Subject: Tracked carrier for our hire fleet

Hello,

We hire out small plant to builders, landscapers and growers. We want a rubber-tracked electric crawler chassis, driven by radio from a 2.4 GHz hand-held transmitter, on which we bolt our own bodies: tipping boxes, sprayers and tool racks. We would take about 200 a year. Hirers are hard on machines: they bump them over kerbs, hose them down and seldom report damage.

It carries 300 kg at 4 km/h, on 48 V like the rest of our fleet, with 2 kW of drive. Fully laden it must climb a 15 degree bank, hold there without power, and turn on the spot on a concrete yard. On lawns the mean ground pressure must stay under 20 kPa. We need half an hour at full drive power on a charge, and overnight charging with the body in place.

It must pass a 750 mm garden gate and be no longer than 1,450 mm. The deck may be 400 mm high at most, and nothing between the tracks may hang lower than 50 mm. Two people load it by ramp, so keep it under 140 kg without a body. If the radio link drops it must stop, and it needs an emergency stop on the machine. A dead one must still be pushable.

Our bodies have a 1,200 by 500 mm base with eight M10 bolts: four at the corners of a 460 by 1,160 mm rectangle, one in the middle of each short side, and one on each long side 100 mm behind the middle.

We can pay about 5,000 euros each. I take it you have the usual machinery builder's shop, with machining, sheet work, fabrication and finishing, and outside suppliers for castings, forgings, mouldings, gears, plastics and electronics.

Regards,
Fleet purchasing

## Design

**What the hire yard does to it**

I assume 110 kg for the chassis, so 410 kg laden, or 4,020 N.

- Bank: 4,020 x sin 15° = 1,040 N, plus 10% rolling drag, makes 1,430 N for both tracks.
- Turning on the spot, friction 0.7, on 1,008 mm of track: 0.7 x 4,020 x 1.008 / 4 = 709 Nm. Over 488 mm between tracks that is 1,450 N a side, or 150 Nm at a 103 mm sprocket radius. Rolling drag brings it to about 170 Nm.
- Kerb: the tracks' four ends share the weight at 1,000 N each. I double that to 2,000 N under one.
- Deck: 300 kg, times three for shocks.

**1. Keep the whole track on the ground**

Raised end wheels would climb kerbs better, but only the road wheels would then bear. Over their 420 mm span, two 140 mm tracks give 34 kPa. With idler and sprocket on the same ground line, the length is 1,008 mm and the pressure 14 kPa. The price is that the end wheels take kerbs directly.

**2. No springs**

Sprung bogies would ride better, but add pivots and springs at six stations. At 4 km/h and this price I fix the road axles in the side beams and leave the cushioning to rubber tyres and track.

**3. A deck on two portals**

The rim is 40 x 40 x 5 angle, flange outward, which gives the bodies their 1,200 x 500 mm seat. Its top is at 350 mm, and its lower edge clears the tracks' upper runs by 50 mm. Two portals of 40 mm square tube carry it, 100 mm ahead of and 350 mm behind the middle.

The rim overhangs the front portal by 480 mm. Half the payload on each rail gives 142 Nm there; over 1,900 mm³ that is 75 MPa, or 224 MPa with the shock factor. S235 would be almost at yield, so the rim is S355. Apart from the wheel axles, the rest of the welded frame is S235, mostly stock tube, which suits both price and mass.

**4. Drive between the tracks**

The tracks' inner edges are 348 mm apart. A bought in-line motor, brake and planetary gearbox of 1 kW is about 300 mm long, against 204 mm from the middle to the mounting plate. A lengthwise motor with a worm would fit, but at about 70% efficiency the pull falls to 1,260 N, short of the 1,430 N for the bank.

So each side has a crosswise frameless motor on a flat two-stage spur gear case. The motor lies ahead of and above the sprocket axis.

- Ratio: 99/14 x 71/13 = 38.6.
- Speed: 4,000 / 38.6 = 103.6 rpm, times 9 teeth of 72 mm, is 4.0 km/h.
- Torque at 95% efficiency: 2.4 Nm gives 88 Nm rated, and 5 Nm gives about 184 Nm peak.
- Pull: 2 x 88 / 0.103 = 1,700 N rated.
- Brake: 4 Nm x 38.6 = 154 Nm, or 1,490 N a side. One brake alone holds the 1,040 N of the bank. It is applied by springs, and a hand lever frees it for pushing.

The case is stepped. Its wide part ends 6 mm short of the track's edge, and only a narrower drum enters the loop, 39 mm from the belt round the rear, so that stones pass.

**5. Bring the sprocket's load into the beam**

A 6305 sits in the nose of the case, 40.5 mm from the sprocket's middle. Peak pull and kerb load give 4.3 kN there, and the gear mesh up to 2.0 kN more, against a static rating of about 11 kN.

The case hangs on a 10 mm plate, with the sprocket axis 148 mm behind the rear cross member's face. A kerb puts 2,000 x 0.148 = 296 Nm into that joint, too much to trust to a 3 mm tube wall. A 10 mm gusset between plate and side beam leads it into the beam.

**6. Guide and tighten the track**

Two 200 mm idlers run outside the track's horns, 2 mm clear; the sprocket runs between them. The idler axle sits in a solid 30 x 50 mm bar that slides in the side beam. At full reach the kerb bends it with 2,000 x 0.115 = 230 Nm, or 18 MPa. An M16 screw sets it and two M10 screws clamp it. It moves 35 mm back to fit the track and 15 mm forward to take up stretch. I leave out a recoil spring to save cost, so the track is set slack enough to pass a stone.

**7. Power, and stopping it**

A 48 V, 30 Ah pack stands on a steel tray behind the front cross member, and the electrics in a sheet box ahead of the rear one. Tray and box lie 9 and 5 mm higher than the members' undersides, so the members take the first knock.

Key switch, emergency stop and a self-holding run relay lie in series with the contactor's coil. A lost link drops the relay, which cuts the drives and closes both brakes. Stop button and charging socket are on the rear rail, in reach with a body fitted.

**Cables**

Two 10 mm² leads run from the battery through glands into the box: plus by way of an 80 A fuse and the contactor to the controller, minus straight to it. One screened cable a side carries phases, brake, Hall and thermistor lines. Its plugs pass through the gland's hole, so a gear motor comes off with its cable. One clipped cable serves the panel.

**Making**

- Frame: sawn tube and angle, laser-cut plate, welded and painted.
- Road hubs, 2,400 a year: die-cast aluminium, which repays a tool and asks for draft and even walls.
- Gear cases, 200 of each hand: sand-cast aluminium for low mass, with 5 mm walls and 1.5° draft, then milled.
- Idlers and sprockets: sand-cast ductile iron, for wear.
- Gears and pinion shafts: 16MnCr5, hobbed, case-hardened and ground.
- Motor cans, end bells and caps: turned aluminium, which sheds the heat.
- Box and lid: laser-cut and bent aluminium sheet.

**Bought**

Tracks, stators, rotors, brakes, bearings, seals, battery, charger, controller, contactor, fuses, receiver, transmitter, switches, glands and fasteners.

**Assembly and service**

1. Weld the frame; paint it; fit sliders and tension screws.
2. Bolt on the box and fit its contents.
3. Fit road wheels and idlers.
4. Build each gear motor, push it outward into its plate, and key on the sprocket. The shaft needs 60 mm to withdraw; the two release levers' screws leave 63 mm.
5. Fit panel and cables, close the lid, strap the battery down.
6. Lever the tracks on with the sliders back, then tension.

**Check against the brief**

- Body's base and eight bolts: met, 1,200 x 500 mm with 11 mm holes.
- Radio: provided; a 2.4 GHz receiver is fitted, and each chassis comes with a hand-held transmitter of the same make, with self-centring sticks and a run switch.
- Kerbs: to be tested, with 2,000 N under one end wheel.
- 300 kg: rim calculated above; whole frame to be proof-loaded.
- 4 km/h, 48 V, 2 kW: met.
- 15° bank: met, 1,700 N against 1,430 N; holding met.
- Laden turn on concrete: to be tested, on an even yard and on a hollow one. An even yard takes 170 Nm against 184 Nm peak. A hollow one leaves the weight on the end wheels, but a track slips at 0.7 x 4,020 / 2 = 1,410 N, so its sprocket never needs more than 145 + 20 = 165 Nm with drag. A track that slips lengthways also gives way sideways, so the chassis still turns, only slower. Either is about twice the rated torque, so the controller cuts back when the winding gets hot.
- Ground pressure under 20 kPa: met, 14 kPa.
- Half an hour: 30 Ah / 46 A = 39 minutes. Charging stops at 4.1 V a cell, which costs some of that; to be tested.
- Overnight charge, body on: met, 6 hours at 5 A. The charger comes with the chassis and stops at 13 x 4.1 = 53.3 V.
- Width 750 mm: met without the wheel covers, 672 mm over the idler hubs.
- Length 1,450 mm: met, 1,283 mm with the idlers fully forward.
- Deck 400 mm: met, 350 mm.
- Clearance 50 mm: 64 mm under the gear cases, without the wheel covers, but missed beside the tracks. The inner idlers stand 10 mm and the inner road wheels 4 mm inward of the tracks' edges, and they reach down to 30 mm. Both must be made narrower, unless the buyer, still to be asked, exempts the wheels.
- 140 kg: estimated at 110 kg, without the wheel covers; to be weighed.
- Link loss and emergency stop: provided; to be tested.
- Pushing a dead machine: provided; effort to be tested.
- Hosing: seals and gaskets provided; to be tested.
- 5,000 euros: not costed yet; parts and shop hours must be priced before release. Stock tube, rigid axles, bought tracks and no recoil spring serve it.

Weak spots, of which I accept only the battery's:

- The motor's overhung pinion has the least margin in the drive. Its root and flank stresses at 5 Nm are still to be worked out, and its teeth and its wheel's widened if they come out too high; inspect its flanks after the first endurance run.
- The output gear passes just over 1 mm from the cast wall, and a sand casting can stray that far. The wall must be moved out or bored clear, and first castings must be gauged.
- The rear cross member's ends are heavily loaded; I estimate up to 160 MPa at the gusset welds, in a laden turn on the end wheels, to be tested. Every such turn repeats it, so the welds' fatigue life must be calculated first, and the tube's wall thickened if that falls short.
- The battery lifts out upward, so a closed body must come off first.
- The running gear is unguarded, and a hand or foot can be drawn in between the tracks and their wheels, road wheels included. Before release, fixed covers must shut hands and feet out of all these places, within the (750 - 672) / 2 = 39 mm a side that the gate leaves, and no lower than 50 mm between the tracks. The lower run's inner face lies at 30 mm, so signs must warn fingers off the 20 mm left open there, and a test must show that mud still gets out. Still to be worked out are where the covers fasten, how they pass the gear cases, the cross members and the idlers' 50 mm of travel, and how they come off to change a track. Until then this need is missed: the model lacks these covers and signs.

design.py (build123d, millimetres) builds the pieces and their assembly, and ends with product, the parts list, where each made piece names the folder of its shop programs. Its other words: bodies: what moves as one, the first standing still; joins: how the copies of a body hold; joints: a tree, each at 0 in the pose drawn; stops: copies that meet at the end of a range; couples: gears, screws, belts and cables; followers: pushed along until they touch; rolls: how it runs on the floor; cables: drawn only; order: each copy with the way it comes from, and how far; show: about six seconds of the product at work; along: threaded on before the wire is fixed; carries: the load of its use; yearly: how many are made in a year; spec: the ratings, loads, sizes and flows of such a product; drives: what moves each axis; tools: tool points with their payload. Part 1 of 3:

FILE: design.py
"""Rubber-track crawler chassis: a welded frame on two tracks, each driven by its own 48 V gear motor.

z is up, +x is the vehicle's left, and the idlers lead toward -y.
"""

import math

from build123d import *


LOW = (Align.CENTER, Align.CENTER, Align.MIN)
HIGH = (Align.CENTER, Align.CENTER, Align.MAX)
SIDES = (1, -1)  # left, right
LEAD = 0.5  # lead-in chamfer of bores, spigots and shaft ends
BREAK = 0.4  # chamfer of cut edges that a hand meets
CLEAR = {2.5: 2.7, 3: 3.4, 4: 4.5, 6: 6.6, 8: 9, 10: 11}  # clearance holes
PITCH = {2.5: 0.45, 3: 0.5, 4: 0.7, 6: 1, 8: 1.25, 10: 1.5, 16: 2}  # coarse threads
PRESS, RING_PRESS, JOURNAL_PRESS = 0.03, 0.01, 0.01  # interference of gears, of outer rings (M7) and of inner rings that turn (k5)
SLIP, BOND = 0.02, 0.05  # play of what is pushed on by hand (g6), and of seats for retaining compound
RUBBER_PRESS = 0.5  # oversize of rubber bushes
BEARINGS = {"6201": (12, 32, 10), "6202": (15, 35, 11), "6204": (20, 47, 14), "6205": (25, 52, 15), "6305": (25, 62, 17)}
WIDTH = {name: size[2] for name, size in BEARINGS.items()}

# Track 140 x 72 x 37
TRACK_X, TRACK_W, TRACK_PITCH, LINKS = 244, 140, 72, 37
BELT, BELT_EDGE, LUG_H, LUG_PHASE = 16, 9, 14, 43  # LUG_PHASE: from the top of the idler to the first lug
LUG_FOOT, LUG_TOP = (12, 69, 44), (17, 62, 20)  # from x, to x, length
HORN_FOOT, HORN_TOP, HORN_H = (14, 42, 30), (18, 30, 10), 24
TRACK_HOLE = (23, 34)
TEETH, WHEEL_R = 9, 100
CORD_R = TEETH * TRACK_PITCH / (2 * math.pi)
CENTRES = (LINKS - TEETH) * TRACK_PITCH / 2
AXLE_Z = WHEEL_R + BELT + LUG_H
IDLER_Y = -490
SPROCKET_Y = IDLER_Y + CENTRES

# Frame
RIM_L, RIM_W, RIM_Z = 1200, 500, 350
ANGLE, ANGLE_T = 40, 5
RIM_GAP = RIM_W - 2 * ANGLE
PAYLOAD_HOLE, MID_HOLE_Y = 11, 100
PORTAL_Y, UPRIGHT_X = (-100, 350), 120
POST_TUBE, CROSS_TUBE, BEAM_TUBE = (40, 40, 4, 6), (40, 60, 3, 5), (40, 60, 4, 6)  # wide, high, wall, corner
BEAM_Z, BEAM_FRONT, BEAM_REAR = 125, -390, 380
BEAM_TOP, BEAM_FOOT = BEAM_Z + BEAM_TUBE[1] / 2, BEAM_Z - BEAM_TUBE[1] / 2
CROSS_L = 2 * TRACK_X - BEAM_TUBE[0]
UPRIGHT_L = RIM_Z - POST_TUBE[1] - BEAM_TOP
PORTAL_FACE, PORTAL_BACK = PORTAL_Y[1] - CROSS_TUBE[0] / 2, PORTAL_Y[1] + CROSS_TUBE[0] / 2
VENT, CAP_T, PLATE_T = 4, 4, 10

# Road wheels; places along an axle count from the middle of the track
ROAD_Y, ROAD_R, ROAD_W, ROAD_X = (-220, -10, 200), 65, 30, 59
TYRE_SQUASH = 0.3  # under the weight of the chassis
ROAD_Z = BELT + LUG_H + ROAD_R - TYRE_SQUASH
HUB_R, HUB_WALL, HUB_DISH, HUB_BOSS_R, HUB_ENDS, SPOKES = 56, 3.5, 3, 28.5, (-26, 14), 6
TYRE_RIB, HUB_BLEND = (8, 2.5), 1.2  # rib: wide, high; it keys the tyre to the rim
ROAD_SEAT, ROAD_LIP_D = (-21, 7), 32  # two 6204 side by side
ROAD_GROOVE = (49.5, 1.85)  # DIN 472 for a 47 bore
ROAD_AXLE_D, AXLE_FLOAT, END_SCREW = 28, 0.5, 8
END_THREAD, END_DRILL = 19, 24
WASHER_T, ROAD_WASHER_D, HUB_WASHER_D = 4, 28, 33

# Idlers
IDLER_X, IDLER_W, IDLER_RIM, IDLER_PHASE = 62, 36, 9, {1: 50, -1: 40}
IDLER_HUB_R, IDLER_HUB_ENDS, IDLER_SPOKE = 39, (-21, 30), (13, -12, 13)  # spoke: wide, from, to
IDLER_SEAT, IDLER_LIP_D, IDLER_AXLE_D = (-15, 15), 45, 30  # two 6205 side by side
SPOKE_CROWN, SPOKE_BLEND, IDLER_CHAMFER = 25, 2.5, 1
GROOVE_52 = (55, 2.15)  # DIN 472 for a 52 bore

# Tensioner
SLIDER, SLIDER_ENDS = (30, 50, 2), (-30, 215)  # wide, high, corner; ends count from the idler axle
SLIDER_DROP = AXLE_Z - (BEAM_FOOT + BEAM_TUBE[2] + SLIDER[1] / 2)
SLIDER_TOP = AXLE_Z - SLIDER_DROP + SLIDER[1] / 2
SLACKEN, TIGHTEN, SCREW_OUT = 35, 15, 86
CLAMP_Y, CLAMP_SCREW, CLAMP_THREAD, CLAMP_DRILL = (-350, -305), 10, 23, 29
CLAMP_SLOT = (CLAMP_Y[0] - TIGHTEN - CLAMP_SCREW / 2, CLAMP_Y[1] + SLACKEN + CLAMP_SCREW / 2)
TENSION_Z, TENSION_SCREW, TENSION_L = 183, 16, 100  # an open spanner on the lock nut clears the beam
LUG_T, PUSH_LUG_W, SCREW_LUG_W, LUG_RISE, PUSH_Y, SCREW_LUG_Y = 20, 24, 32, 16, -433, -365

# Sprocket
SPROCKET_W, SPROCKET_RIM, SPROCKET_SPOKE = 24, 13, (18, 15)  # spoke: wide, thick
TOOTH_FOOT, TOOTH_TIP, TOOTH_H, TOOTH_W = 28, 13, 12, 20
SPROCKET_HUB_R, SPROCKET_HUB_L, SHAFT_D = 27, 42, 25
KEY_8, KEY_6, KEY_5 = (8, 7, 4, 3.3), (6, 6, 3.5, 2.8), (5, 5, 3, 2.3)  # DIN 6885: wide, high, depth in the shaft, depth in the hub

# Gear motor. Places along its shafts count from the middle of the chassis
FIRST, SECOND = (0.8, 14, 99), (1.5, 13, 71)  # module, teeth of the pinion, teeth of the wheel
SHIFT, BACKLASH = 0.5, 0.06
FIRST_CENTRES, SECOND_CENTRES = (module * (pinion + wheel) / 2 for module, pinion, wheel in (FIRST, SECOND))
FIRST_RATIO, SECOND_RATIO = FIRST[2] / FIRST[1], SECOND[2] / SECOND[1]
MOTOR_OFFSET, MOTOR_TURN, CABLE_TURN = 55, 151, 160  # angles count from rearward, over the top
LAY_TURN = MOTOR_TURN + math.degrees(math.acos((MOTOR_OFFSET**2 + SECOND_CENTRES**2 - FIRST_CENTRES**2) / (2 * MOTOR_OFFSET * SECOND_CENTRES)))
JOINT, STEP, PAD, MOUNT, NOSE = 145, 168, 189, 204, 222
CASE_R = {"output": 65, "motor": 55, "lay": 49}  # up to the step, beside the track
DRUM_R = {"output": 61, "lay": 30}  # inside the track, with an even gap to the belt that stones pass through
CASE_WALL, DRAFT, LOBE_R, LOBE_OUT, LOBE_FILLET = 5, 1.5, 8, 4, 7
DOWEL, DOWEL_DEPTH, DOWEL_SLOT, COVER_THREAD, COVER_DRILL = 5, 9, 7, 14, 18
PLATE_BORE, MOUNT_R, NOSE_BORE = 76, 48, 54
PILOT_D = PLATE_BORE - 0.2
NOSE_BEARING, SEAL_AT, SEAL = 195, 215, (35, 62, 7)
GROOVE_62 = (65, 2.15)  # DIN 472 for a 62 bore
COVER_T, RELIEF, FLOAT, BREATHER, BREATHER_AT = 20, 1, 0.3, 10, (42, 30)  # the breather's radius and angle
RELIEF_D = {"6201": 26, "6202": 28, "6204": 38}
OUTPUT_GEAR, FIRST_GEAR, LAY_PINION, MOTOR_PINION = (161, 187), (147, 159), (159, 188), (146, 160)
GEAR_SEAT_D, LAY_SEAT_D, LAY_SHOULDER_D, FRONT_BEARING = 28, 17, 20, 127
NECK_D, NECK_LAND = 9.9, 1  # behind the motor's pinion, just under its roots
SPROCKET_AT = TRACK_X - SPROCKET_HUB_L / 2
GEAR_KEY, SPROCKET_KEY, LAY_KEY, ROTOR_KEY = (173.5, 22), (TRACK_X, 36), (152.5, 10), (100, 20)  # middle, length
CAN, CAN_D, CAN_BORE, CAN_GROOVE = (69, 127), 102, 82, 2
STATOR, STATOR_D, STATOR_BORE, END_TURNS = (90, 116), 85, 47, 7
STATOR_SEAT = STATOR_D + BOND  # bonded: a shrink fit in aluminium would let go when hot
TIMING_PIN, TIMING_Z, STATOR_NOTCH = (3, 10), 96, (3.05, 2)  # pin: diameter, length; notch: wide, deep
CAN_PILOT, CAN_GROOVE_D = STATOR_SEAT - 0.15, CAN_D + 1
ROTOR, ROTOR_D, ROTOR_BORE = (83, 116), 46, 20
CAN_SCREW_R, CAN_THREAD, CAN_DRILL, CAN_COUNTERBORE = 46.75, 11, 14, (8, 7)
CABLE_AT, CABLE_D, BUSH_D, BUSH_COLLAR = 80, 12, 16, 3
BELL, BELL_FLANGE, BELL_BOSS_D, TAIL_BEARING = (63, 78.5), 4, 58, 67
BRAKE_D, BRAKE_L, BRAKE_BORE, BRAKE_SCREW_R, BRAKE_GRIP, BRAKE_WIRE = 71, 18, 20, 32, 14, (38, 30, 3.5)  # wire hole: radius, angle, diameter
TAIL_D, TAIL_FLAT, TAIL_END = 10, 4, 49
BRAKE_CAP, BRAKE_CAP_D, BRAKE_CAP_BORE, BRAKE_CAP_WALL = (41, 65), 104, 84, 2.5
FLUTES, FLUTE_D, FLUTE_DEPTH, FLUTE_L = 12, 12, 3, 18
RELEASE_D, RELEASE_TURN, RELEASE_FINGER, RELEASE_END = 10, 60, (16, 4, 2.5), (8, 6)  # finger: long, wide, deep; end: diameter, across its flats
O_RING, O_RING_AT, O_RING_GROOVE, RELEASE_THREAD = (7.5, 1.5), 41, (7.6, 2), 9
O_RING_LEAD = (1.5, 20)  # ISO 3601-2 lead-in: length, angle
LEVER_L, LEVER_R, LEVER_T, LEVER_AT = 60, (9, 6), 3, 34.5
HALL_D, HALL_BORE, HALL_SCREW_R, HALL_SCREW_TURN, HALL_PAD_R, BOARD_T = 70, 36, 25, 60, 32, 1.6
HALL_THREAD, HALL_DRILL, HALL_R, POLE_PAIRS = 6, 8, 21.5, 4
SENSOR_PLUG, SENSOR_NOSE, SENSOR_R, SENSOR_TURN = (9, 6, 9), (7, 4, 5), 34.5, 80
PLATE_R, PLATE_ROOT = 60, 50
GUSSET, GUSSET_Z = (90, 30, 20), BEAM_Z  # long, length at full height, height at its tip

BATTERY, BATTERY_X, BATTERY_HANDLE = (110, 230, 160), -70, (20, 100, 12)
BUFFER, BUFFER_FITTED, BUFFER_Z = (60, 30, 3), 2, 133
BAY_Y, BAY_Z, BAY_TOP, BAY_T, BAY_BRIM, BAY_STOP = PORTAL_Y[0] + CROSS_TUBE[0] / 2, 104, 183, 4, 28, (80, 50)  # stop: wide, high
BAY_W, BAY_L = BATTERY[0] + 2 * (BAY_T + BUFFER_FITTED), BATTERY[1] + 2 * BUFFER_FITTED
FOAM, FOAM_FITTED = (100, 50, 8), 5.5
BATTERY_Z = BAY_Z + BAY_T + FOAM_FITTED
STRAP_Y, STRAP_W, STRAP_T, STRAP_SCREW, STRAP_HOLE, STRAP_SCREW_X = (40, 180), 25, 3, 6, 7, BAY_W / 2 + 18  # places count from the cross member
BATTERY_SOCKET, SOCKET_AT, BATTERY_PLUG, BATTERY_NOSE, POLE_STEP = (22, 44, 30), (-16, 112), (16, 36, 34), (12, 30, 14), 16

# Electrics box against the rear lower cross member, higher than its underside
BOX_W, BOX_L, BOX_H, BOX_Z, SHEET = 240, 160, 92, 100, 2  # every bend's inside radius is the thickness of its sheet
BOX_Y, BOX_FLOOR, CORNER_GAP, SHEET_PLAY = PORTAL_FACE - BOX_L / 2, BOX_Z + SHEET, 0.2, 0.5
BOX_BOLTS = [(x, z) for x in (-88, 88) for z in (BEAM_Z - 10, BEAM_Z + 15)]
SPACER_D, SPACER_HOLE, SPACER_L = 13, 13.5, CROSS_TUBE[0] - CROSS_TUBE[2]
GASKET_W, GASKET_FITTED, SIDE_SCREW_Y, LID_SCREW_Z, LID_H = 10, 5.5, 36, 184, 22
LID_EAVES, LID_TAB_W = 3, 196  # the rear eaves lie between the uprights
GLAND_Z, MOTOR_GLAND_X, PANEL_GLAND_X, MOTOR_GLAND, SMALL_GLAND = 173, 74, -30, 25, 16
PLUS_GLAND, MINUS_GLAND, POWER_D = (100, 120), (45, 177), 7  # x and z in the front wall
CLINCH = {4: (5.4, 7.9, 2), 6: (8.7, 11, 4)}  # hole, body, height
STUD, STANDOFF_HOLE, STANDOFF_L = (4, 12), 4.2, 8
CONTROLLER, CONTROLLER_AT, CONTROLLER_FEET = (140, 85, 32), (0, 27), [(x, y) for x in (-77, 77) for y in (-30, 30)]
TERMINALS, TERMINALS_AT, POLE_X = (42, 14, 14), (23, -7), 11
CONTACTOR, CONTACTOR_AT, CONTACTOR_FEET = (40, 40, 58), (50, -48), [(-26, 0), (26, 0)]
FUSE, FUSE_AT, FUSE_FEET = (32, 62, 30), (100, -1), [(0, -37), (0, 37)]
FOOT_T, PLUG_GRIP = 3, 0.05
PHASE_PLUG, PHASE_NOSE, PHASE_AT = (20.5, 8.5, 14), (18, 6.5, 7), (50, 12)  # places on the controller
SIGNAL_PLUG, SIGNAL_NOSE, SIGNAL_AT = (16, 8.5, 8), (15, 6.5, 7), (26, 18)
BOARD, BOARD_AT = (96, 54), (-62, -45)
BOARD_HOLE_D, BOARD_CORNER = 3.2, 2
BOARD_HOLES = [(x, y) for x in (-43, 43) for y in (-22, 22)]
BOARD_Z = BOX_Z + STANDOFF_L
BOARD_PLUGS = {"panel": (-22, 20), "supply": (28, -20), "coil": (40, -6), "signal": (28, 20)}

# Stop panel on the rear rail
PANEL, PANEL_X, PANEL_WALL, PANEL_Z, PANEL_DROP = (190, 32, 40), -113, 3, 324, 6  # its middle lies PANEL_DROP under its screws and cable
PANEL_SCREWS, RECEIVER_X, DEVICE_D, STOP_RISE, STOP_PAD_D = (-70, 84), 26, 16, 8, 36
PANEL_DEVICES = {"charge": (-50, 0), "key": (-24, 0), "start": (2, 0), "stop": (57, STOP_RISE)}  # place, and rise over the face
PANEL_GASKET, PANEL_GAP, PANEL_MARGIN = (6, 3), 2, 1  # gasket: wide, thick; it is squeezed to the gap
PANEL_CABLE_X, PANEL_CABLE_D, GROMMET_D, CLIP_RISE = -196, 8, 11, 6
PANEL_Y = RIM_L / 2 - ANGLE + ANGLE_T


# ---------------------------------------------------------------- sketches and outlines


def polar(radius, angle):
    return radius * math.cos(math.radians(angle)), radius * math.sin(math.radians(angle))


def ring(radius, count, start=0):
    return [polar(radius, start + 360 * k / count) for k in range(count)]


def shifted(at, places):
    return [(at[0] + x, at[1] + y) for x, y in places]


def lean(depth, angle=DRAFT):
    """What a draft angle takes off over a depth."""
    return abs(depth) * math.tan(math.radians(angle))


def half_section(points, blends=(), radius=0):
    """A closed outline of (radius, z) to revolve about Z; the corners listed in blends are rounded."""
    with BuildSketch(Plane.XZ) as section:
        Polygon(*points, align=None)
        if blends:
            fillet([v for v in section.vertices() if any(math.dist((v.X, v.Y), points[k]) < 1e-6 for k in blends)], radius)
    return section.sketch


def stepped(steps, lead=LEAD):
    """The outline of a shaft from its steps (diameter, from, to), with a lead-in on each outer corner."""
    points = []
    for k, (d, start, end) in enumerate(steps):
        r = d / 2
        before, after = (steps[j][0] / 2 if 0 <= j < len(steps) else 0 for j in (k - 1, k + 1))
        points += [(r - lead, start), (r, start + lead)] if r - before > lead else [(r, start)]
        points += [(r, end - lead), (r - lead, end)] if r - after > lead else [(r, end)]
    return points


def shaft_section(steps):
    return half_section([(0, steps[0][1]), *stepped(steps), (0, steps[-1][2])])


def sleeve_section(bore, outside, start, end, lead=LEAD):
    a, b = bore / 2, outside / 2
    return half_section([(a + lead, start), (b - lead, start), (b, start + lead), (b, end - lead), (b - lead, end), (a + lead, end), (a, end - lead), (a, start + lead)])


def tapped(size, thread, drill):
    """A blind tapped hole that runs down from z = 0, with its drill's point."""
    core = round(size - PITCH[size], 1) / 2 if size > 2.5 else 1.025
    with BuildPart() as hole:
        revolve(half_section([(0, 0), (size / 2, 0), (size / 2, -thread), (core, -thread), (core, -drill), (0, -drill - lean(core, 20))]), Axis.Z)
    return hole.part


def tube_section(wide, high, wall, corner):
    with BuildSketch(Plane.YZ) as section:
        RectangleRounded(wide, high, corner)
        RectangleRounded(wide - 2 * wall, high - 2 * wall, corner - wall, mode=Mode.SUBTRACT)
    return section.sketch


def angle_section():
    """Flange along +Y, upright leg along +Z."""
    with BuildSketch(Plane.YZ) as section:
        Polygon((0, 0), (ANGLE, 0), (ANGLE, ANGLE_T), (ANGLE_T, ANGLE_T), (ANGLE_T, ANGLE), (0, ANGLE), align=None)
    return section.sketch


def channel_section(wide, high, plane, thick=SHEET):
    """Sheet bent to a U that stands on its floor."""
    with BuildSketch(plane) as section:
        with Locations((0, high)):
            RectangleRounded(wide, 2 * high, 2 * thick)
            RectangleRounded(wide - 2 * thick, 2 * (high - thick), thick, mode=Mode.SUBTRACT)
            Rectangle(wide, high, align=(Align.CENTER, Align.MIN), mode=Mode.SUBTRACT)
    return section.sketch


def hat_section(wide, high, span, thick):
    """Sheet bent to a U that stands on its floor, with its brims turned outward to the span."""
    outer, inner = wide / 2, wide / 2 - thick
    with BuildSketch(Plane.XZ) as section:
        Polygon((0, 0), (outer, 0), (outer, high - thick), (span / 2, high - thick), (span / 2, high), (inner, high), (inner, thick), (0, thick), align=None)
        for radius, corners in ((2 * thick, [(outer, 0), (inner, high)]), (thick, [(inner, thick), (outer, high - thick)])):
            fillet([v for v in section.vertices() if any(math.dist((v.X, v.Y), corner) < 1e-6 for corner in corners)], radius)
        mirror(about=Plane.YZ)
    return section.sketch


def round_circles(circles, z=0):
    """An outline of arcs and tangents round circles (centre, radius), which are listed anticlockwise."""
    pairs = list(zip(circles, circles[1:] + circles[:1]))
    normals = [math.degrees(math.atan2(b[1] - a[1], b[0] - a[0]) - math.acos((r - next_r) / math.dist(a, b))) for (a, r), (b, next_r) in pairs]
    with BuildSketch(Plane.XY.offset(z)) as outline:
        with BuildLine():
            for k, ((a, r), (b, next_r)) in enumerate(pairs):
                arc = CenterArc(a, r, normals[k - 1], (normals[k] - normals[k - 1]) % 360)
                Line(arc @ 1, shifted(b, [polar(next_r, normals[k])])[0])
        make_face()
    return outline.sketch


def tip_d(module, teeth, shift):
    return module * (teeth + 2 + 2 * shift)


def gear_section(module, teeth, shift, z):
    """Involute teeth of 20 degrees, with a tooth on +X."""
    pressure, pitch_r = math.radians(20), module * teeth / 2
    base, tip, root = pitch_r * math.cos(pressure), tip_d(module, teeth, shift) / 2, pitch_r + module * (shift - 1.25)
    thick = module * (math.pi / 2 + 2 * shift * math.tan(pressure)) - BACKLASH
    involute = lambda a: math.tan(a) - a
    half = lambda r: math.degrees(thick / (2 * pitch_r) + involute(pressure) - involute(math.acos(min(base / r, 1))))
    start, step = max(base, root), 360 / teeth
    radii = [start + (tip - start) * f for f in (0, 0.4, 1)]
    with BuildSketch(Plane.XY.offset(z)) as section:
        with BuildLine():
            for k in range(teeth):
                for way in SIDES:
                    ThreePointArc(*[polar(r, k * step + way * half(r)) for r in radii])
                    if root < start:
                        Line(polar(root, k * step + way * half(root)), polar(start, k * step + way * half(start)))
                ThreePointArc(*[polar(tip, k * step + f * half(tip)) for f in (-1, 0, 1)])
                ThreePointArc(*[polar(root, k * step + a) for a in (half(root), step / 2, step - half(root))])
        make_face()
    return section.sketch


# ---------------------------------------------------------------- frame: MIG-welded, painted black


def side_rail_holes(side):
    return [(y, ANGLE / 2) for y in (-(RIM_L - ANGLE) / 2, side * MID_HOLE_Y, (RIM_L - ANGLE) / 2)]


def make_left_rail():
    with BuildPart() as rail:
        extrude(angle_section(), RIM_L / 2, both=True)
        chamfer(rail.faces().filter_by(Axis.X).edges(), BREAK)
        with Locations([Pos(*at) * Rot(180, 0, 0) for at in side_rail_holes(1)]):
            CounterSinkHole(PAYLOAD_HOLE / 2, PAYLOAD_HOLE / 2 + BREAK, counter_sink_angle=90)
    return rail.part


def make_right_rail():
    with BuildPart() as rail:
        add(make_left_rail())
        mirror(about=Plane.YZ, mode=Mode.REPLACE)
    return rail.part


def make_front_rail():
    with BuildPart() as rail:
        extrude(angle_section(), RIM_GAP / 2, both=True)
        with Locations(Pos(0, ANGLE / 2) * Rot(180, 0, 0)):
            CounterSinkHole(PAYLOAD_HOLE / 2, PAYLOAD_HOLE / 2 + BREAK, counter_sink_angle=90)
    return rail.part


REAR_RAIL_HOLES = [(-PANEL_X - x, 4) for x in PANEL_SCREWS] + [(-PANEL_CABLE_X, GROMMET_D)]


def make_rear_rail():
    with BuildPart() as rail:
        add(make_front_rail())
        for x, d in REAR_RAIL_HOLES:  # two M4 and a cable hole for the stop panel
            with Locations(Pos(x, 0, RIM_Z - PANEL_Z) * Rot(90, 0, 0)):
                Hole(d / 2)
    return rail.part


def vented_tube(tube, length):
    with BuildPart() as member:
        extrude(tube_section(*tube), length / 2, both=True)
        with Locations((0, 0, -tube[1] / 2)):  # vent for welding
            Cylinder(VENT / 2, tube[2], align=LOW, mode=Mode.SUBTRACT)
    return member.part


def make_upper_cross_member():
    return vented_tube(POST_TUBE, RIM_GAP)


def make_upright():
    return vented_tube(POST_TUBE, UPRIGHT_L)


def make_front_cross_member():
    return vented_tube(CROSS_TUBE, CROSS_L)


def make_rear_cross_member():
    with BuildPart() as member:
        extrude(tube_section(*CROSS_TUBE), CROSS_L / 2, both=True)
        with Locations([Pos(x, 0, z - BEAM_Z) * Rot(-90, 0, 0) for x, z in BOX_BOLTS]):
            Hole(CLEAR[8] / 2)
            Cylinder(SPACER_HOLE / 2, CROSS_TUBE[0], align=LOW, mode=Mode.SUBTRACT)
    return member.part


def make_side_beam():
    """Along X, which runs rearward from the middle of the chassis."""
    with BuildPart() as beam:
        extrude(Pos(BEAM_FRONT, 0, 0) * tube_section(*BEAM_TUBE), BEAM_REAR - BEAM_FRONT)
        with Locations([Pos(y, 0, ROAD_Z - BEAM_Z) * Rot(90, 0, 0) for y in ROAD_Y]):  # saddles for the road axles
            Hole(ROAD_AXLE_D / 2)
        with BuildSketch(Plane.XY.offset(BEAM_FOOT - BEAM_Z)):  # the slot's ends stop the slider
            with Locations((sum(CLAMP_SLOT) / 2, 0)):
                SlotOverall(CLAMP_SLOT[1] - CLAMP_SLOT[0], CLEAR[CLAMP_SCREW])
        extrude(amount=BEAM_TUBE[2], mode=Mode.SUBTRACT)
    return beam.part


def make_beam_cap():
    wide, high, wall, corner = BEAM_TUBE
    with BuildPart() as cap:
        with BuildSketch():
            RectangleRounded(wide - wall, high - wall, corner - wall / 2)
        extrude(amount=CAP_T)
    return cap.part


MOUNT_HOLES = ring(MOUNT_R, 4, 60)


def make_motor_plate():
    """About the sprocket axis, X rearward and Y up. It takes the gear case's pilot."""
    front, root = PORTAL_BACK - SPROCKET_Y, BEAM_Z - AXLE_Z
    with BuildPart() as plate:
        with BuildSketch():
            with BuildLine():
                top, foot = polar(PLATE_R, 105), polar(PLATE_R, -100)
                Polyline(top, (front, root + PLATE_ROOT / 2), (front, root - PLATE_ROOT / 2), foot)
                ThreePointArc(foot, (PLATE_R, 0), top)
            make_face()
            Circle(PLATE_BORE / 2, mode=Mode.SUBTRACT)
            with Locations(MOUNT_HOLES):
                Circle(CLEAR[8] / 2, mode=Mode.SUBTRACT)
        extrude(amount=PLATE_T)
    return plate.part


def make_gusset():
    """X rearward and Y up. It stands between motor plate and side beam, as high as the beam's flat, and leads the sprocket's load into the beam.

    It is welded all round its edge, and down the end of the beam. The cross member's seam under it is bevelled, and ground flush before the plate goes on.
    """
    (long, full, tip), high = GUSSET, BEAM_TUBE[1] - 2 * BEAM_TUBE[3]
    with BuildPart() as gusset:
        with BuildSketch():
            Polygon((0, 0), (long, 0), (long, tip / 2), (full, high / 2), (0, high / 2), align=None)
            mirror(about=Plane.XZ)
        extrude(amount=PLATE_T / 2, both=True)
    return gusset.part


def lug_section(wide, high):
    """About the tension screw, standing on a face that lies high below it."""
    with BuildSketch() as section:
        with Locations((0, -high)):
            Rectangle(wide, high + LUG_RISE, align=(Align.CENTER, Align.MIN))
        fillet(section.vertices().group_by(Axis.Y)[-1], 8)
    return section.sketch


def make_screw_lug():
    with BuildPart() as lug:
        extrude(lug_section(SCREW_LUG_W, TENSION_Z - BEAM_TOP), LUG_T)
        Hole(TENSION_SCREW / 2)
    return lug.part


def make_push_lug():
    with BuildPart() as lug:
        extrude(lug_section(PUSH_LUG_W, TENSION_Z - SLIDER_TOP), LUG_T)
    return lug.part


def make_slider():
    """Along X, which runs rearward from the idler axle."""
    wide, high, corner = SLIDER
    with BuildPart() as slider:
        with BuildSketch(Plane.YZ.offset(SLIDER_ENDS[0])):
            RectangleRounded(wide, high, corner)
        extrude(amount=SLIDER_ENDS[1] - SLIDER_ENDS[0])
        with Locations(Pos(0, 0, SLIDER_DROP) * Rot(90, 0, 0)):
            Hole(IDLER_AXLE_D / 2)
        with Locations([Pos(y - IDLER_Y, 0, -high / 2) * Rot(180, 0, 0) for y in CLAMP_Y]):
            add(tapped(CLAMP_SCREW, CLAMP_THREAD, CLAMP_DRILL), mode=Mode.SUBTRACT)
    return slider.part


def axle_steps(d, seat_d, middle, seat):
    shoulder, end = middle + seat[0], middle + seat[1] - AXLE_FLOAT
    return [(seat_d - SLIP, -end, -shoulder), (d, -shoulder, shoulder), (seat_d - SLIP, shoulder, end)]


ROAD_AXLE = axle_steps(ROAD_AXLE_D - 0.1, BEARINGS["6204"][0], ROAD_X, ROAD_SEAT)
IDLER_AXLE = axle_steps(IDLER_AXLE_D - 0.1, BEARINGS["6205"][0], IDLER_X, IDLER_SEAT)


def axle(steps):
    with BuildPart() as part:
        revolve(shaft_section(steps), Axis.Z)
        with Locations(Pos(0, 0, steps[-1][2]), Pos(0, 0, steps[0][1]) * Rot(180, 0, 0)):
            add(tapped(END_SCREW, END_THREAD, END_DRILL), mode=Mode.SUBTRACT)
    return part.part


def make_road_axle():
    return axle(ROAD_AXLE)


def make_idler_axle():
    return axle(IDLER_AXLE)


# ---------------------------------------------------------------- running gear


def washer(bore, outside, thick):
    with BuildPart() as part:
        Cylinder(outside / 2, thick, align=LOW)
        Hole(bore / 2)
    return part.part


def make_road_washer():
    return washer(CLEAR[END_SCREW], ROAD_WASHER_D, WASHER_T)


def make_hub_washer():
    return washer(CLEAR[END_SCREW], HUB_WASHER_D, WASHER_T)


def bearing_bore(d, lip_d, groove, lip, seat, mouth):
    """A wheel's bore, from its lip past the seat and the circlip's groove to its mouth, as (radius, z)."""
    way, r = math.copysign(1, mouth - lip), (d - RING_PRESS) / 2
    floor, top = seat if way > 0 else seat[::-1]
    beyond = top + way * groove[1]
    return [(lip_d / 2, lip), (lip_d / 2, floor), (r, floor), (r, top), (groove[0] / 2, top), (groove[0] / 2, beyond), (r, beyond), (r, mouth - way * 2 * LEAD), (r + 2 * LEAD, mouth)]


ROAD_BORE = bearing_bore(BEARINGS["6204"][1], ROAD_LIP_D, ROAD_GROOVE, HUB_ENDS[1], ROAD_SEAT, HUB_ENDS[0])
IDLER_BORE = bearing_bore(BEARINGS["6205"][1], IDLER_LIP_D, GROOVE_52, IDLER_HUB_ENDS[0], IDLER_SEAT, IDLER_HUB_ENDS[1])


def spoke(start, end, wide, low, high, angle, crown=0):
    """A spoke along X, widest at the parting, z = 0, where crown rounds its flanks."""
    with BuildPart() as part:
        with BuildSketch(Plane.YZ.offset(start)) as section:
            top, foot = wide / 2 - lean(high, angle), wide / 2 - lean(low, angle)
            Polygon((wide / 2, 0), (top, high), (-top, high), (-wide / 2, 0), (-foot, low), (foot, low), align=None)
            fillet(section.vertices().filter_by(lambda v: abs(v.Y) > 1), min(2.5, 0.8 * min(top, foot, high, -low)))
            if crown:
                fillet(section.vertices().filter_by(lambda v: abs(v.Y) < 0.1), crown)
        extrude(amount=end - start)
    return part.part


def rim_outline(half):
    """The outside of a road hub's rim, with its rib, from z = -half to half."""
    wide, high = TYRE_RIB
    side = [(HUB_R + high - lean(wide / 2, 3), wide / 2 - 0.5), (HUB_R - lean(wide / 2, 2), wide / 2), (HUB_R - lean(half, 2), half)]
    return [*((r, -z) for r, z in side[::-1]), (HUB_R + high, 0), *side]


def rim_section(half):
    return half_section([(0, -half), *rim_outline(half), (0, half)], (2, 3, 5, 6), HUB_BLEND)


def road_hub_blank():
    """The die casting before its bore is cored: ribbed rim, web near the face, and ribs on both sides of the web."""
    half, (back, front) = ROAD_W / 2, HUB_ENDS
    inside, boss = HUB_R - HUB_WALL - 3, HUB_BOSS_R + 1
    face, eye = front - HUB_DISH, ROAD_LIP_D / 2 + 5
    web = face - HUB_WALL
    points = [(0, back), (boss - lean(web - back, 2), back), (boss, web), (inside, web), (inside + lean(web + half, 3), -half), *rim_outline(half),
              (inside, half), (inside - 1, face), (eye + 1, face), (eye, front), (0, front)]
    with BuildPart() as hub:
        revolve(half_section(points, (2, 3, 4, 6, 7, 9, 10, 12, 13, 14, 15), HUB_BLEND), Axis.Z)
        with PolarLocations(0, SPOKES), Locations((0, 0, face - 1.6)):
            add(spoke(eye - 2, inside + 2, 9, -1.5, HUB_DISH + 1.1, 12))
            add(spoke(HUB_BOSS_R - 2, inside + 3, 4, -face - 5, 1.5, 2))
        fillet(hub.edges(Select.NEW), 0.8)
    return hub.part


def make_road_hub():
    with BuildPart() as hub:
        add(road_hub_blank())
        revolve(half_section([(0, HUB_ENDS[1]), *ROAD_BORE, (0, HUB_ENDS[0])]), Axis.Z, mode=Mode.SUBTRACT)
    return hub.part


def make_road_tyre():
    """Vulcanised onto the blasted and primed rim of the hub, and round its rib."""
    half = ROAD_W / 2 - 1
    with BuildPart() as tyre:
        revolve(half_section([(0, -half), (ROAD_R, -half), (ROAD_R, half), (0, half)], (1, 2), 5), Axis.Z)
        revolve(rim_section(half), Axis.Z, mode=Mode.SUBTRACT)
    return tyre.part


def idler_blank(stock=0):
    """The casting, parted at z = 0, before its bore is cored; stock lies on the tread and the front end of the hub."""
    half, inside, (back, front) = IDLER_W / 2, WHEEL_R - IDLER_RIM, IDLER_HUB_ENDS
    tread = [(WHEEL_R + stock, -half), (WHEEL_R + stock + lean(half), 0), (WHEEL_R + stock, half)] if stock else stepped([(2 * WHEEL_R, -half, half)], IDLER_CHAMFER)
    with BuildPart() as wheel:
        revolve(half_section([(inside + lean(half, 2), half), (inside, 0), (inside + lean(half, 2), -half), *tread], (0, 2), 2), Axis.Z)
        revolve(half_section([(0, back), (IDLER_HUB_R - lean(back), back), (IDLER_HUB_R, 0), (IDLER_HUB_R - lean(front + stock), front + stock), (0, front + stock)]), Axis.Z)
        with PolarLocations(0, SPOKES):
            add(spoke(IDLER_HUB_R - 5, inside + 3, *IDLER_SPOKE, 4, SPOKE_CROWN))
        fillet(wheel.edges(Select.NEW), SPOKE_BLEND)
    return wheel.part


def make_idler_wheel():
    with BuildPart() as wheel:
        add(idler_blank())
        chamfer(wheel.faces().sort_by(Axis.Z)[-1].edges(), IDLER_CHAMFER)
        revolve(half_section([(0, IDLER_HUB_ENDS[0]), *IDLER_BORE, (0, IDLER_HUB_ENDS[1])]), Axis.Z, mode=Mode.SUBTRACT)
    return wheel.part


def sprocket_blank(stock=0):
    """The casting, parted at z = 0, with a tooth on +X; stock lies on the ends of the hub."""
    half, inside, hub = SPROCKET_W / 2, WHEEL_R - SPROCKET_RIM, SPROCKET_HUB_L / 2 + stock
    slope = lean(half, 2)
    with BuildPart() as tooth:
        with BuildSketch() as flank:
            Polygon((WHEEL_R - 5, -TOOTH_FOOT / 2 - 2), (WHEEL_R + TOOTH_H, -TOOTH_TIP / 2), (WHEEL_R + TOOTH_H, TOOTH_TIP / 2), (WHEEL_R - 5, TOOTH_FOOT / 2 + 2), align=None)
            fillet(flank.vertices().group_by(Axis.X)[-1], 4)
        extrude(amount=TOOTH_W / 2, taper=3)
        mirror(about=Plane.XY)
    with BuildPart() as wheel:
        revolve(half_section([(inside + slope, half), (inside, 0), (inside + slope, -half), (WHEEL_R - slope, -half), (WHEEL_R, 0), (WHEEL_R - slope, half)], (0, 2, 3, 5), 1.5), Axis.Z)
        revolve(half_section([(0, -hub), (SPROCKET_HUB_R - lean(hub), -hub), (SPROCKET_HUB_R, 0), (SPROCKET_HUB_R - lean(hub), hub), (0, hub)]), Axis.Z)
        with PolarLocations(0, SPOKES):
            add(spoke(SPROCKET_HUB_R - 5, inside + 3, SPROCKET_SPOKE[0], -SPROCKET_SPOKE[1] / 2, SPROCKET_SPOKE[1] / 2, 4, SPOKE_CROWN))
        fillet(wheel.edges(Select.NEW), SPOKE_BLEND)
        with PolarLocations(0, TEETH):
            add(tooth.part)
    return wheel.part


def keyed_bore(d, key, start, end):
    """A bore with lead-ins and a DIN 6885 keyway on +X."""
    r = d / 2
    with BuildPart() as bore:
        revolve(half_section([(0, start), (r + LEAD, start), (r, start + LEAD), (r, end - LEAD), (r + LEAD, end), (0, end)]), Axis.Z)
        with Locations((0, 0, start)):
            Box(r + key[3], key[0], end - start, align=(Align.MIN, Align.CENTER, Align.MIN))
    return bore.part


def make_sprocket():
    with BuildPart() as wheel:
        add(sprocket_blank())
        add(keyed_bore(SHAFT_D, KEY_8, -SPROCKET_HUB_L / 2, SPROCKET_HUB_L / 2), mode=Mode.SUBTRACT)
    return wheel.part


def on_track(run):
    """The place on the inner face of the track, so far along its cords from the top of the idler; Z points outward."""
    run, wrap = run % (LINKS * TRACK_PITCH), math.pi * CORD_R
    if run < CENTRES:
        y, turn = run, 0
    elif run < CENTRES + wrap:
        y, turn = CENTRES, math.degrees((run - CENTRES) / CORD_R)
    elif run < 2 * CENTRES + wrap:
        y, turn = 2 * CENTRES + wrap - run, 180
    else:
        y, turn = 0, math.degrees((run - 2 * CENTRES) / CORD_R)
    return Pos(0, y, 0) * Rot(-turn, 0, 0) * Pos(0, 0, WHEEL_R)


def block_section(start, end, long, z, y=0):
    with BuildSketch(Plane.XY.offset(z)) as section:
        with Locations(((start + end) / 2, y)):
            Rectangle(end - start, long)
    return section.sketch


def make_track():
    """Endless rubber track about its idler, with steel cords and a steel link under each pair of lugs."""
    with BuildPart() as link:
        loft([block_section(*LUG_FOOT, BELT_EDGE - 2), block_section(*LUG_TOP, BELT + LUG_H)])
        loft([block_section(LUG_FOOT[0] + 2, LUG_FOOT[0] + 16, 36, BELT - 8, -15), block_section(LUG_TOP[0] + 1, LUG_TOP[0] + 9, 14, BELT + LUG_H - 6, -11)])
        with Locations([(TRACK_W / 4, y, BELT + LUG_H) for y in (-3.5, 3.5)]):
            Box(TRACK_W / 2, 2, 3, mode=Mode.SUBTRACT)
        loft([block_section(*HORN_FOOT, 1), block_section(*HORN_TOP, -HORN_H)])
        mirror(about=Plane.YZ)
    with BuildPart() as track:
        with BuildSketch(Plane.YZ):
            with Locations((CENTRES / 2, 0)):
                SlotCenterToCenter(CENTRES, 2 * (WHEEL_R + BELT))
                SlotCenterToCenter(CENTRES, 2 * WHEEL_R, mode=Mode.SUBTRACT)
        extrude(amount=TRACK_W / 2, both=True)
        chamfer([edge for face in track.faces().filter_by(Axis.X) for edge in face.outer_wire().edges()], BELT - BELT_EDGE)
        with Locations([on_track(LUG_PHASE + (k + 0.5) * TRACK_PITCH) for k in range(LINKS)]):
            Box(*TRACK_HOLE, 3 * BELT, mode=Mode.SUBTRACT)
        with Locations([on_track(LUG_PHASE + k * TRACK_PITCH) for k in range(LINKS)]):
            add(link.part)
        split(bisect_by=Plane.XY.offset(-AXLE_Z))  # the floor presses the lowest lugs flat
    return track.part


# ---------------------------------------------------------------- gear motor: about the sprocket axis, Z outward, X rearward, Y up on the left side

MOTOR_AT, LAY_AT = polar(MOTOR_OFFSET, MOTOR_TURN), polar(SECOND_CENTRES, LAY_TURN)
SHAFTS = {"output": (0, 0), "motor": MOTOR_AT, "lay": LAY_AT}


def lobes(*places):
    return [shifted(SHAFTS[shaft], [polar(CASE_R[shaft] + LOBE_OUT, turn)])[0] for shaft, turn in places]


COVER_HOLES = lobes(("output", -45), ("output", 55), ("motor", 130), ("lay", 220))
DOWELS = lobes(("output", 5), ("motor", 168))
DOWEL_LINE = math.degrees(math.atan2(DOWELS[1][1] - DOWELS[0][1], DOWELS[1][0] - DOWELS[0][0]))
CAP_SCREWS = ring(CAN_SCREW_R, 4, 45)
CAN_SCREWS = shifted(MOTOR_AT, ring(CAN_SCREW_R, 4, CABLE_TURN + 45))


def round_gears(radii, grown=0, z=0):
    """An outline that keeps its distances round the shafts."""
    return round_circles([(SHAFTS[shaft], r + grown) for shaft, r in radii.items()], z)


def case_outline(z=0, grown=0):
    """The case's outside, with a blended lobe for each screw and dowel."""
    with BuildSketch(Plane.XY.offset(z)) as outline:
        add(round_gears(CASE_R, LOBE_FILLET))
        with Locations([*COVER_HOLES, *DOWELS]):
            Circle(LOBE_R + LOBE_FILLET)
        offset(amount=grown - LOBE_FILLET)
    return outline.sketch


def gear_room(stock=0):
    """Wide for the first stage, and narrow and deep for the second."""
    with BuildPart() as room:
        extrude(round_gears(CASE_R, lean(stock) - CASE_WALL, -stock), STEP - CASE_WALL - JOINT + stock, taper=DRAFT)
        fillet(room.faces().sort_by(Axis.Z)[-1].edges(), 2)
        extrude(round_gears(DRUM_R, lean(STEP - JOINT) - CASE_WALL), PAD - JOINT, taper=DRAFT)
        fillet(room.faces().sort_by(Axis.Z)[-1].edges(), 3)
    return room.part


def gear_case_blank(stock=0):
    """The casting, open at its joint face, z = 0, before its nose is cored; stock lies on the faces that are milled."""
    step, high, nose, r = STEP - JOINT, MOUNT - JOINT + stock, NOSE - JOINT + stock, PILOT_D / 2
    with BuildPart() as case:
        extrude(case_outline(-stock, lean(stock)), step + stock, taper=DRAFT)
        extrude(round_gears(DRUM_R, z=step), high - step, taper=DRAFT)
        fillet(case.faces().filter_by(Axis.Z).sort_by(Axis.Z)[-2].inner_wires().edges(), 2.5)
        pilot = [(r + stock + lean(nose - high), high), (r + stock, nose)] if stock else [(r, high), (r, nose - 2 * LEAD), (r - 2 * LEAD, nose)]
        revolve(half_section([(0, high), *pilot, (0, nose)]), Axis.Z)
        if stock:
            fillet(case.faces().filter_by(Axis.Z).sort_by(Axis.Z)[-2].inner_wires().edges(), 2.5)
        add(gear_room(stock), mode=Mode.SUBTRACT)
    return case.part


def bearing_pocket(name, depth):
    """A blind H7 seat that runs down from z = 0, relieved under the inner ring."""
    r, relief = BEARINGS[name][1] / 2, RELIEF_D[name] / 2
    with BuildPart() as pocket:
        revolve(half_section([(0, 0), (r + LEAD, 0), (r, -LEAD), (r, -depth), (relief, -depth), (relief, -depth - RELIEF), (0, -depth - RELIEF)]), Axis.Z)
    return pocket.part


NOSE_SEAT = (NOSE_BEARING - JOINT, NOSE_BEARING - JOINT + WIDTH["6305"])
PINION_SEAT = FRONT_BEARING + WIDTH["6202"] - (JOINT - COVER_T)


def mirrored(part):
    with BuildPart() as other:
        add(part)
        mirror(about=Plane.XZ, mode=Mode.REPLACE)
    return other.part


def make_left_gear_case():
    """The joint face and the four mounting threads take liquid sealant; the gears run in grease."""
    with BuildPart() as case:
        add(gear_case_blank())
        revolve(half_section([(0, 0), *bearing_bore(BEARINGS["6305"][1], NOSE_BORE, GROOVE_62, 0, NOSE_SEAT, NOSE - JOINT), (0, NOSE - JOINT)]), Axis.Z, mode=Mode.SUBTRACT)
        with Locations(Pos(*LAY_AT, PAD - JOINT) * Rot(180, 0, 0)):
            add(bearing_pocket("6202", WIDTH["6202"]), mode=Mode.SUBTRACT)
        with Locations([Pos(*at, 0) * Rot(180, 0, 0) for at in COVER_HOLES]):
            add(tapped(6, COVER_THREAD, COVER_DRILL), mode=Mode.SUBTRACT)
        with Locations([(*at, MOUNT - JOINT) for at in MOUNT_HOLES]):
            Hole(4, MOUNT - PAD + 2)
        with Locations(DOWELS):
            Cylinder(DOWEL / 2, DOWEL_DEPTH, align=LOW, mode=Mode.SUBTRACT)
    return case.part


def make_right_gear_case():
    return mirrored(make_left_gear_case())


def make_left_gear_cover():
    """Its joint face is z = 0; the motor sits on its back."""
    with BuildPart() as cover:
        extrude(case_outline(), -COVER_T)
        chamfer(cover.faces().filter_by(Axis.Z).edges(), BREAK)
        add(bearing_pocket("6204", WIDTH["6204"] + FLOAT), mode=Mode.SUBTRACT)
        with Locations(LAY_AT):
            add(bearing_pocket("6202", WIDTH["6202"] + FLOAT), mode=Mode.SUBTRACT)
        with Locations(Pos(*MOTOR_AT, -COVER_T) * Rot(180, 0, 0)):
            add(bearing_pocket("6202", PINION_SEAT), mode=Mode.SUBTRACT)
            Hole(RELIEF_D["6202"] / 2)
        with BuildSketch(Plane.XY.offset(-COVER_T)):  # the groove leaves a pilot for the bore of the can
            with Locations(MOTOR_AT):
                Circle(CAN_GROOVE_D / 2)
                Circle(CAN_PILOT / 2, mode=Mode.SUBTRACT)
        extrude(amount=CAN_GROOVE, mode=Mode.SUBTRACT)
        with Locations(CAN_SCREWS):
            CounterBoreHole(CLEAR[4] / 2, CAN_COUNTERBORE[0] / 2, CAN_COUNTERBORE[1])
        with Locations(COVER_HOLES):
            Hole(CLEAR[6] / 2)
        with Locations(polar(*BREATHER_AT)):  # grease goes in here too
            Hole(BREATHER / 2)
        with BuildSketch():  # the round hole locates the cover; the slot points at it, and only keeps the cover from turning
            with Locations(DOWELS[0]):
                Circle(DOWEL / 2)
            with Locations(DOWELS[1]):
                SlotOverall(DOWEL_SLOT, DOWEL, rotation=DOWEL_LINE)
        extrude(amount=-DOWEL_DEPTH, mode=Mode.SUBTRACT)
    return cover.part


def make_right_gear_cover():
    return mirrored(make_left_gear_cover())


JOURNAL = {name: size[0] + JOURNAL_PRESS for name, size in BEARINGS.items()}
COVER_BEARING, LAY_BEARINGS = JOINT - WIDTH["6204"], (JOINT - WIDTH["6202"], PAD)
TAIL_SHOULDER, NECK = TAIL_BEARING + FLOAT + WIDTH["6201"], FRONT_BEARING + WIDTH["6202"]
OUTPUT_SHAFT = [(JOURNAL["6204"], COVER_BEARING, JOINT), (26, JOINT, OUTPUT_GEAR[0]), (GEAR_SEAT_D + PRESS, *OUTPUT_GEAR), (34, OUTPUT_GEAR[1], NOSE_BEARING),
                (JOURNAL["6305"], NOSE_BEARING, JOINT + NOSE_SEAT[1]), (SHAFT_D - SLIP, JOINT + NOSE_SEAT[1], SPROCKET_AT + SPROCKET_HUB_L - 1)]
OUTPUT_KEYS = [(GEAR_SEAT_D, *GEAR_KEY), (SHAFT_D, *SPROCKET_KEY)]
LAYSHAFT = [(JOURNAL["6202"], LAY_BEARINGS[0], JOINT), (LAY_SEAT_D + PRESS, JOINT, LAY_PINION[0]), (LAY_SEAT_D, LAY_PINION[0], PAD), (JOURNAL["6202"], PAD, PAD + WIDTH["6202"])]
ROTOR_SHAFT = [(TAIL_D - 0.03, TAIL_END, TAIL_BEARING - 2), (JOURNAL["6201"], TAIL_BEARING - 2, TAIL_SHOULDER), (16, TAIL_SHOULDER, ROTOR[0]), (ROTOR_BORE - BOND, *ROTOR),
               (24, ROTOR[1], ROTOR[1] + 4), (19, ROTOR[1] + 4, FRONT_BEARING), (JOURNAL["6202"], FRONT_BEARING, NECK)]
NECK_COVE = [(NECK_D / 2, MOTOR_PINION[0] - NECK_LAND), stepped(ROTOR_SHAFT)[-1]]


def key_seat(d, key, middle, long):
    """The plane on the floor of a keyway on +X, with its X along the shaft."""
    return Plane((d / 2 - key[2], 0, middle), x_dir=(0, 0, 1), z_dir=(1, 0, 0))


def make_output_shaft():
    with BuildPart() as shaft:
        revolve(shaft_section(OUTPUT_SHAFT), Axis.Z)
        for d, middle, long in OUTPUT_KEYS:
            with BuildSketch(key_seat(d, KEY_8, middle, long)):
                SlotOverall(long, KEY_8[0])
            extrude(amount=KEY_8[1], mode=Mode.SUBTRACT)
        with Locations((0, 0, OUTPUT_SHAFT[-1][2])):
            add(tapped(END_SCREW, END_THREAD, END_DRILL), mode=Mode.SUBTRACT)
    return shaft.part


def make_layshaft():
    """The ends of its teeth are turned down to a shoulder for the bearing's inner ring."""
    with BuildPart() as shaft:
        extrude(gear_section(SECOND[0], SECOND[1], SHIFT, LAY_PINION[0]), PAD - LAY_PINION[0], dir=(0, 0, 1))
        with BuildSketch(Plane.XY.offset(LAY_PINION[1])):
            Circle(tip_d(SECOND[0], SECOND[1], SHIFT) / 2 + 1)
            Circle(LAY_SHOULDER_D / 2, mode=Mode.SUBTRACT)
        extrude(amount=PAD - LAY_PINION[1], mode=Mode.SUBTRACT)
        revolve(shaft_section(LAYSHAFT), Axis.Z)
        with BuildSketch(key_seat(LAY_SEAT_D, KEY_5, *LAY_KEY)):
            SlotOverall(LAY_KEY[1], KEY_5[0])
        extrude(amount=KEY_5[1], mode=Mode.SUBTRACT)
    return shaft.part


def make_rotor_shaft():
    """The neck swells toward the bearing in a cove that just clears the hob, and holds the overhung pinion square to its wheel."""
    waist, foot = NECK_COVE
    with BuildPart() as shaft:
        revolve(shaft_section(ROTOR_SHAFT), Axis.Z)
        with BuildSketch(Plane.XZ):
            with BuildLine():
                Polyline(foot, (0, NECK), (0, MOTOR_PINION[0]), (NECK_D / 2, MOTOR_PINION[0]), waist)
                TangentArc(waist, foot, tangent=(0, -1))
            make_face()
        revolve(axis=Axis.Z)
        extrude(gear_section(FIRST[0], FIRST[1], SHIFT, MOTOR_PINION[0]), MOTOR_PINION[1] - MOTOR_PINION[0], dir=(0, 0, 1))
        with BuildSketch(key_seat(ROTOR_BORE, KEY_6, *ROTOR_KEY)):
            SlotOverall(ROTOR_KEY[1], KEY_6[0])
        extrude(amount=KEY_6[1], mode=Mode.SUBTRACT)
        with Locations((TAIL_FLAT, 0, TAIL_END)):  # the flat drives the brake's disc
            Box(TAIL_D, TAIL_D, BELL[0] - TAIL_END, align=(Align.MIN, Align.CENTER, Align.MIN), mode=Mode.SUBTRACT)
    return shaft.part

def gear(stage, span, bore, key):
    with BuildPart() as wheel:
        extrude(gear_section(stage[0], stage[2], -SHIFT, 0), span[1] - span[0], dir=(0, 0, 1))
        add(keyed_bore(bore, key, 0, span[1] - span[0]), mode=Mode.SUBTRACT)
    return wheel.part


def make_output_gear():
    return gear(SECOND, OUTPUT_GEAR, GEAR_SEAT_D, KEY_8)


def make_first_gear():
    return gear(FIRST, FIRST_GEAR, LAY_SEAT_D, KEY_5)


SLEEVE_L = SPROCKET_AT - JOINT - NOSE_SEAT[1]


def make_seal_sleeve():
    """Clamped between bearing and sprocket, with sealant in its bore."""
    with BuildPart() as sleeve:
        revolve(sleeve_section(SHAFT_D, SEAL[0], 0, SLEEVE_L), Axis.Z)
    return sleeve.part


CAN_INSIDE = [(STATOR_SEAT / 2 + LEAD, CAN[1]), (STATOR_SEAT / 2, CAN[1] - LEAD), (STATOR_SEAT / 2, STATOR[0]), (CAN_BORE / 2, STATOR[0]), (CAN_BORE / 2, CAN[0] + LEAD), (CAN_BORE / 2 + LEAD, CAN[0])]
TIMING = Pos(0, CAN_D / 2, TIMING_Z) * Rot(90, 0, 0)


def make_motor_can():
    """The cable enters on +X; both ends take liquid sealant. A pin in the stator's notch times the winding to the end bell's Hall sensors."""
    with BuildPart() as can:
        revolve(half_section([*stepped([(CAN_D, *CAN)]), *CAN_INSIDE]), Axis.Z)
        with Locations([Pos(*at, CAN[1]) for at in CAP_SCREWS] + [Pos(*at, CAN[0]) * Rot(180, 0, 0) for at in CAP_SCREWS]):
            add(tapped(4, CAN_THREAD, CAN_DRILL), mode=Mode.SUBTRACT)
        with Locations(Pos(0, 0, CABLE_AT) * Rot(0, 90, 0)):
            Cylinder(BUSH_D / 2, CAN_D, align=LOW, mode=Mode.SUBTRACT)
        with Locations(TIMING):
            Hole(TIMING_PIN[0] / 2, TIMING_PIN[1])
    return can.part


BELL_STEPS = [(BRAKE_CAP_BORE - 0.1, BELL[0], CAN[0] - BELL_FLANGE), (CAN_D, CAN[0] - BELL_FLANGE, CAN[0]), (CAN_BORE - 0.04, CAN[0], CAN[0] + 2), (BELL_BOSS_D, CAN[0] + 2, BELL[1])]
BELL_INSIDE = [(BEARINGS["6201"][1] / 2 + LEAD, BELL[1]), (BEARINGS["6201"][1] / 2, BELL[1] - LEAD), (BEARINGS["6201"][1] / 2, TAIL_BEARING), (RELIEF_D["6201"] / 2, TAIL_BEARING), (RELIEF_D["6201"] / 2, BELL[0])]
BRAKE_SCREWS, HALL_SCREWS = ring(BRAKE_SCREW_R, 3), ring(HALL_SCREW_R, 3, HALL_SCREW_TURN)


def make_end_bell():
    with BuildPart() as bell:
        revolve(half_section([*stepped(BELL_STEPS), *BELL_INSIDE]), Axis.Z)
        for places, d in ((CAP_SCREWS, CLEAR[4]), (BRAKE_SCREWS, 3), ([polar(*BRAKE_WIRE[:2])], BRAKE_WIRE[2])):
            with Locations(places):
                Hole(d / 2)
        with Locations([(*at, BELL[1]) for at in HALL_SCREWS]):
            add(tapped(2.5, HALL_THREAD, HALL_DRILL), mode=Mode.SUBTRACT)
    return bell.part


CAP_OUTSIDE = [(18, BRAKE_CAP[0] - 2), (20, BRAKE_CAP[0]), (BRAKE_CAP_D / 2 - 1, BRAKE_CAP[0]), (BRAKE_CAP_D / 2, BRAKE_CAP[0] + 1), (BRAKE_CAP_D / 2, BRAKE_CAP[1] - 1), (BRAKE_CAP_D / 2 - 1, BRAKE_CAP[1])]
CAP_INSIDE = [(BRAKE_CAP_BORE / 2 + LEAD, BRAKE_CAP[1]), (BRAKE_CAP_BORE / 2, BRAKE_CAP[1] - LEAD), (BRAKE_CAP_BORE / 2, BRAKE_CAP[0] + BRAKE_CAP_WALL)]
RELEASE_BORE = [(RELEASE_D / 2 + lean(*O_RING_LEAD), CAP_INSIDE[-1][1]), (RELEASE_D / 2, CAP_INSIDE[-1][1] - O_RING_LEAD[0]), (RELEASE_D / 2, CAP_OUTSIDE[0][1])]

FLUTE_PLACES = ring((BRAKE_CAP_D + FLUTE_D) / 2 - FLUTE_DEPTH, FLUTES)


def make_brake_cap():
    """The greased O-ring of the brake's hand release enters the bore from inside, over a lead-in whose edges are rounded by tumbling"""
    with BuildPart() as cap:
        revolve(half_section([*CAP_OUTSIDE, *CAP_INSIDE, *RELEASE_BORE]), Axis.Z)
        with Locations([(*at, BRAKE_CAP[0]) for at in FLUTE_PLACES]):
            Cylinder(FLUTE_D / 2, FLUTE_L, align=LOW, mode=Mode.SUBTRACT)
        with Locations(CAP_SCREWS):
            Hole(CLEAR[4] / 2)
    return cap.part


def release_end(play=0, z=0):
    """The two flats on the end of the brake's hand release."""
    d, flats = RELEASE_END
    with BuildSketch(Plane.XY.offset(z)) as end:
        Circle((d + play) / 2)
        Rectangle(2 * d, flats + play, mode=Mode.INTERSECT)
    return end.sketch


def make_release_lever():
    """Frees the brake, so that a dead chassis can be pushed"""
    with BuildPart() as lever:
        extrude(round_circles([((0, 0), LEVER_R[0]), ((-LEVER_L, 0), LEVER_R[1])]), LEVER_T)
        extrude(release_end(0.2), LEVER_T, mode=Mode.SUBTRACT)
    return lever.part


def make_hall_board():
    with BuildPart() as board:
        add(washer(HALL_BORE, HALL_D, BOARD_T))
        with Locations(HALL_SCREWS):
            Hole(CLEAR[2.5] / 2)
    return board.part


def make_stator():
    """Stack and potted end turns of the frameless motor."""
    bore, turns = STATOR_BORE / 2, (STATOR_BORE / 2 + 2.5, CAN_BORE / 2 - 1)
    with BuildPart() as stator:
        revolve(half_section([(bore, STATOR[0]), (STATOR_D / 2, STATOR[0]), (STATOR_D / 2, STATOR[1]), (bore, STATOR[1])]), Axis.Z)
        low, high = STATOR[0] - END_TURNS, STATOR[1] + END_TURNS
        revolve(half_section([(turns[0], low), (turns[1], low), (turns[1], high), (turns[0], high)], (0, 1, 2, 3), 3), Axis.Z)
        with Locations((0, STATOR_D / 2, STATOR[0])):  # locating notch
            Box(STATOR_NOTCH[0], 2 * STATOR_NOTCH[1], STATOR[1] - STATOR[0], align=LOW, mode=Mode.SUBTRACT)
    return stator.part


def make_rotor():
    with BuildPart() as rotor:
        revolve(shaft_section([(ROTOR_D, *ROTOR)]), Axis.Z)
        add(keyed_bore(ROTOR_BORE, KEY_6, *ROTOR), mode=Mode.SUBTRACT)
    return rotor.part


def make_brake():
    """Coil, springs and armature; z = 0 is the face that lies on the end bell."""
    with BuildPart() as brake:
        Cylinder(BRAKE_D / 2, BRAKE_L, align=HIGH)
        Hole(BRAKE_BORE / 2)
        long, wide, deep = RELEASE_FINGER
        with BuildSketch(Plane.XY.offset(-BRAKE_L)):  # the finger of the hand release swings between the ends of this recess
            Polygon((0, 0), polar(2 * long, 180), polar(2 * long, 180 + RELEASE_TURN), align=None)
            with PolarLocations(0, 2, 180, RELEASE_TURN, endpoint=True):
                Rectangle(2 * long, wide, align=(Align.MIN, Align.CENTER))
            Circle(long + 1, mode=Mode.INTERSECT)
        extrude(amount=deep, mode=Mode.SUBTRACT)
        with Locations((0, 0, -2)):
            Cylinder(27, 4, align=HIGH, mode=Mode.SUBTRACT)
        with Locations([Pos(*at, -BRAKE_L) * Rot(180, 0, 0) for at in BRAKE_SCREWS]):
            CounterBoreHole(CLEAR[3] / 2, 3, BRAKE_L - BRAKE_GRIP)
    return brake.part
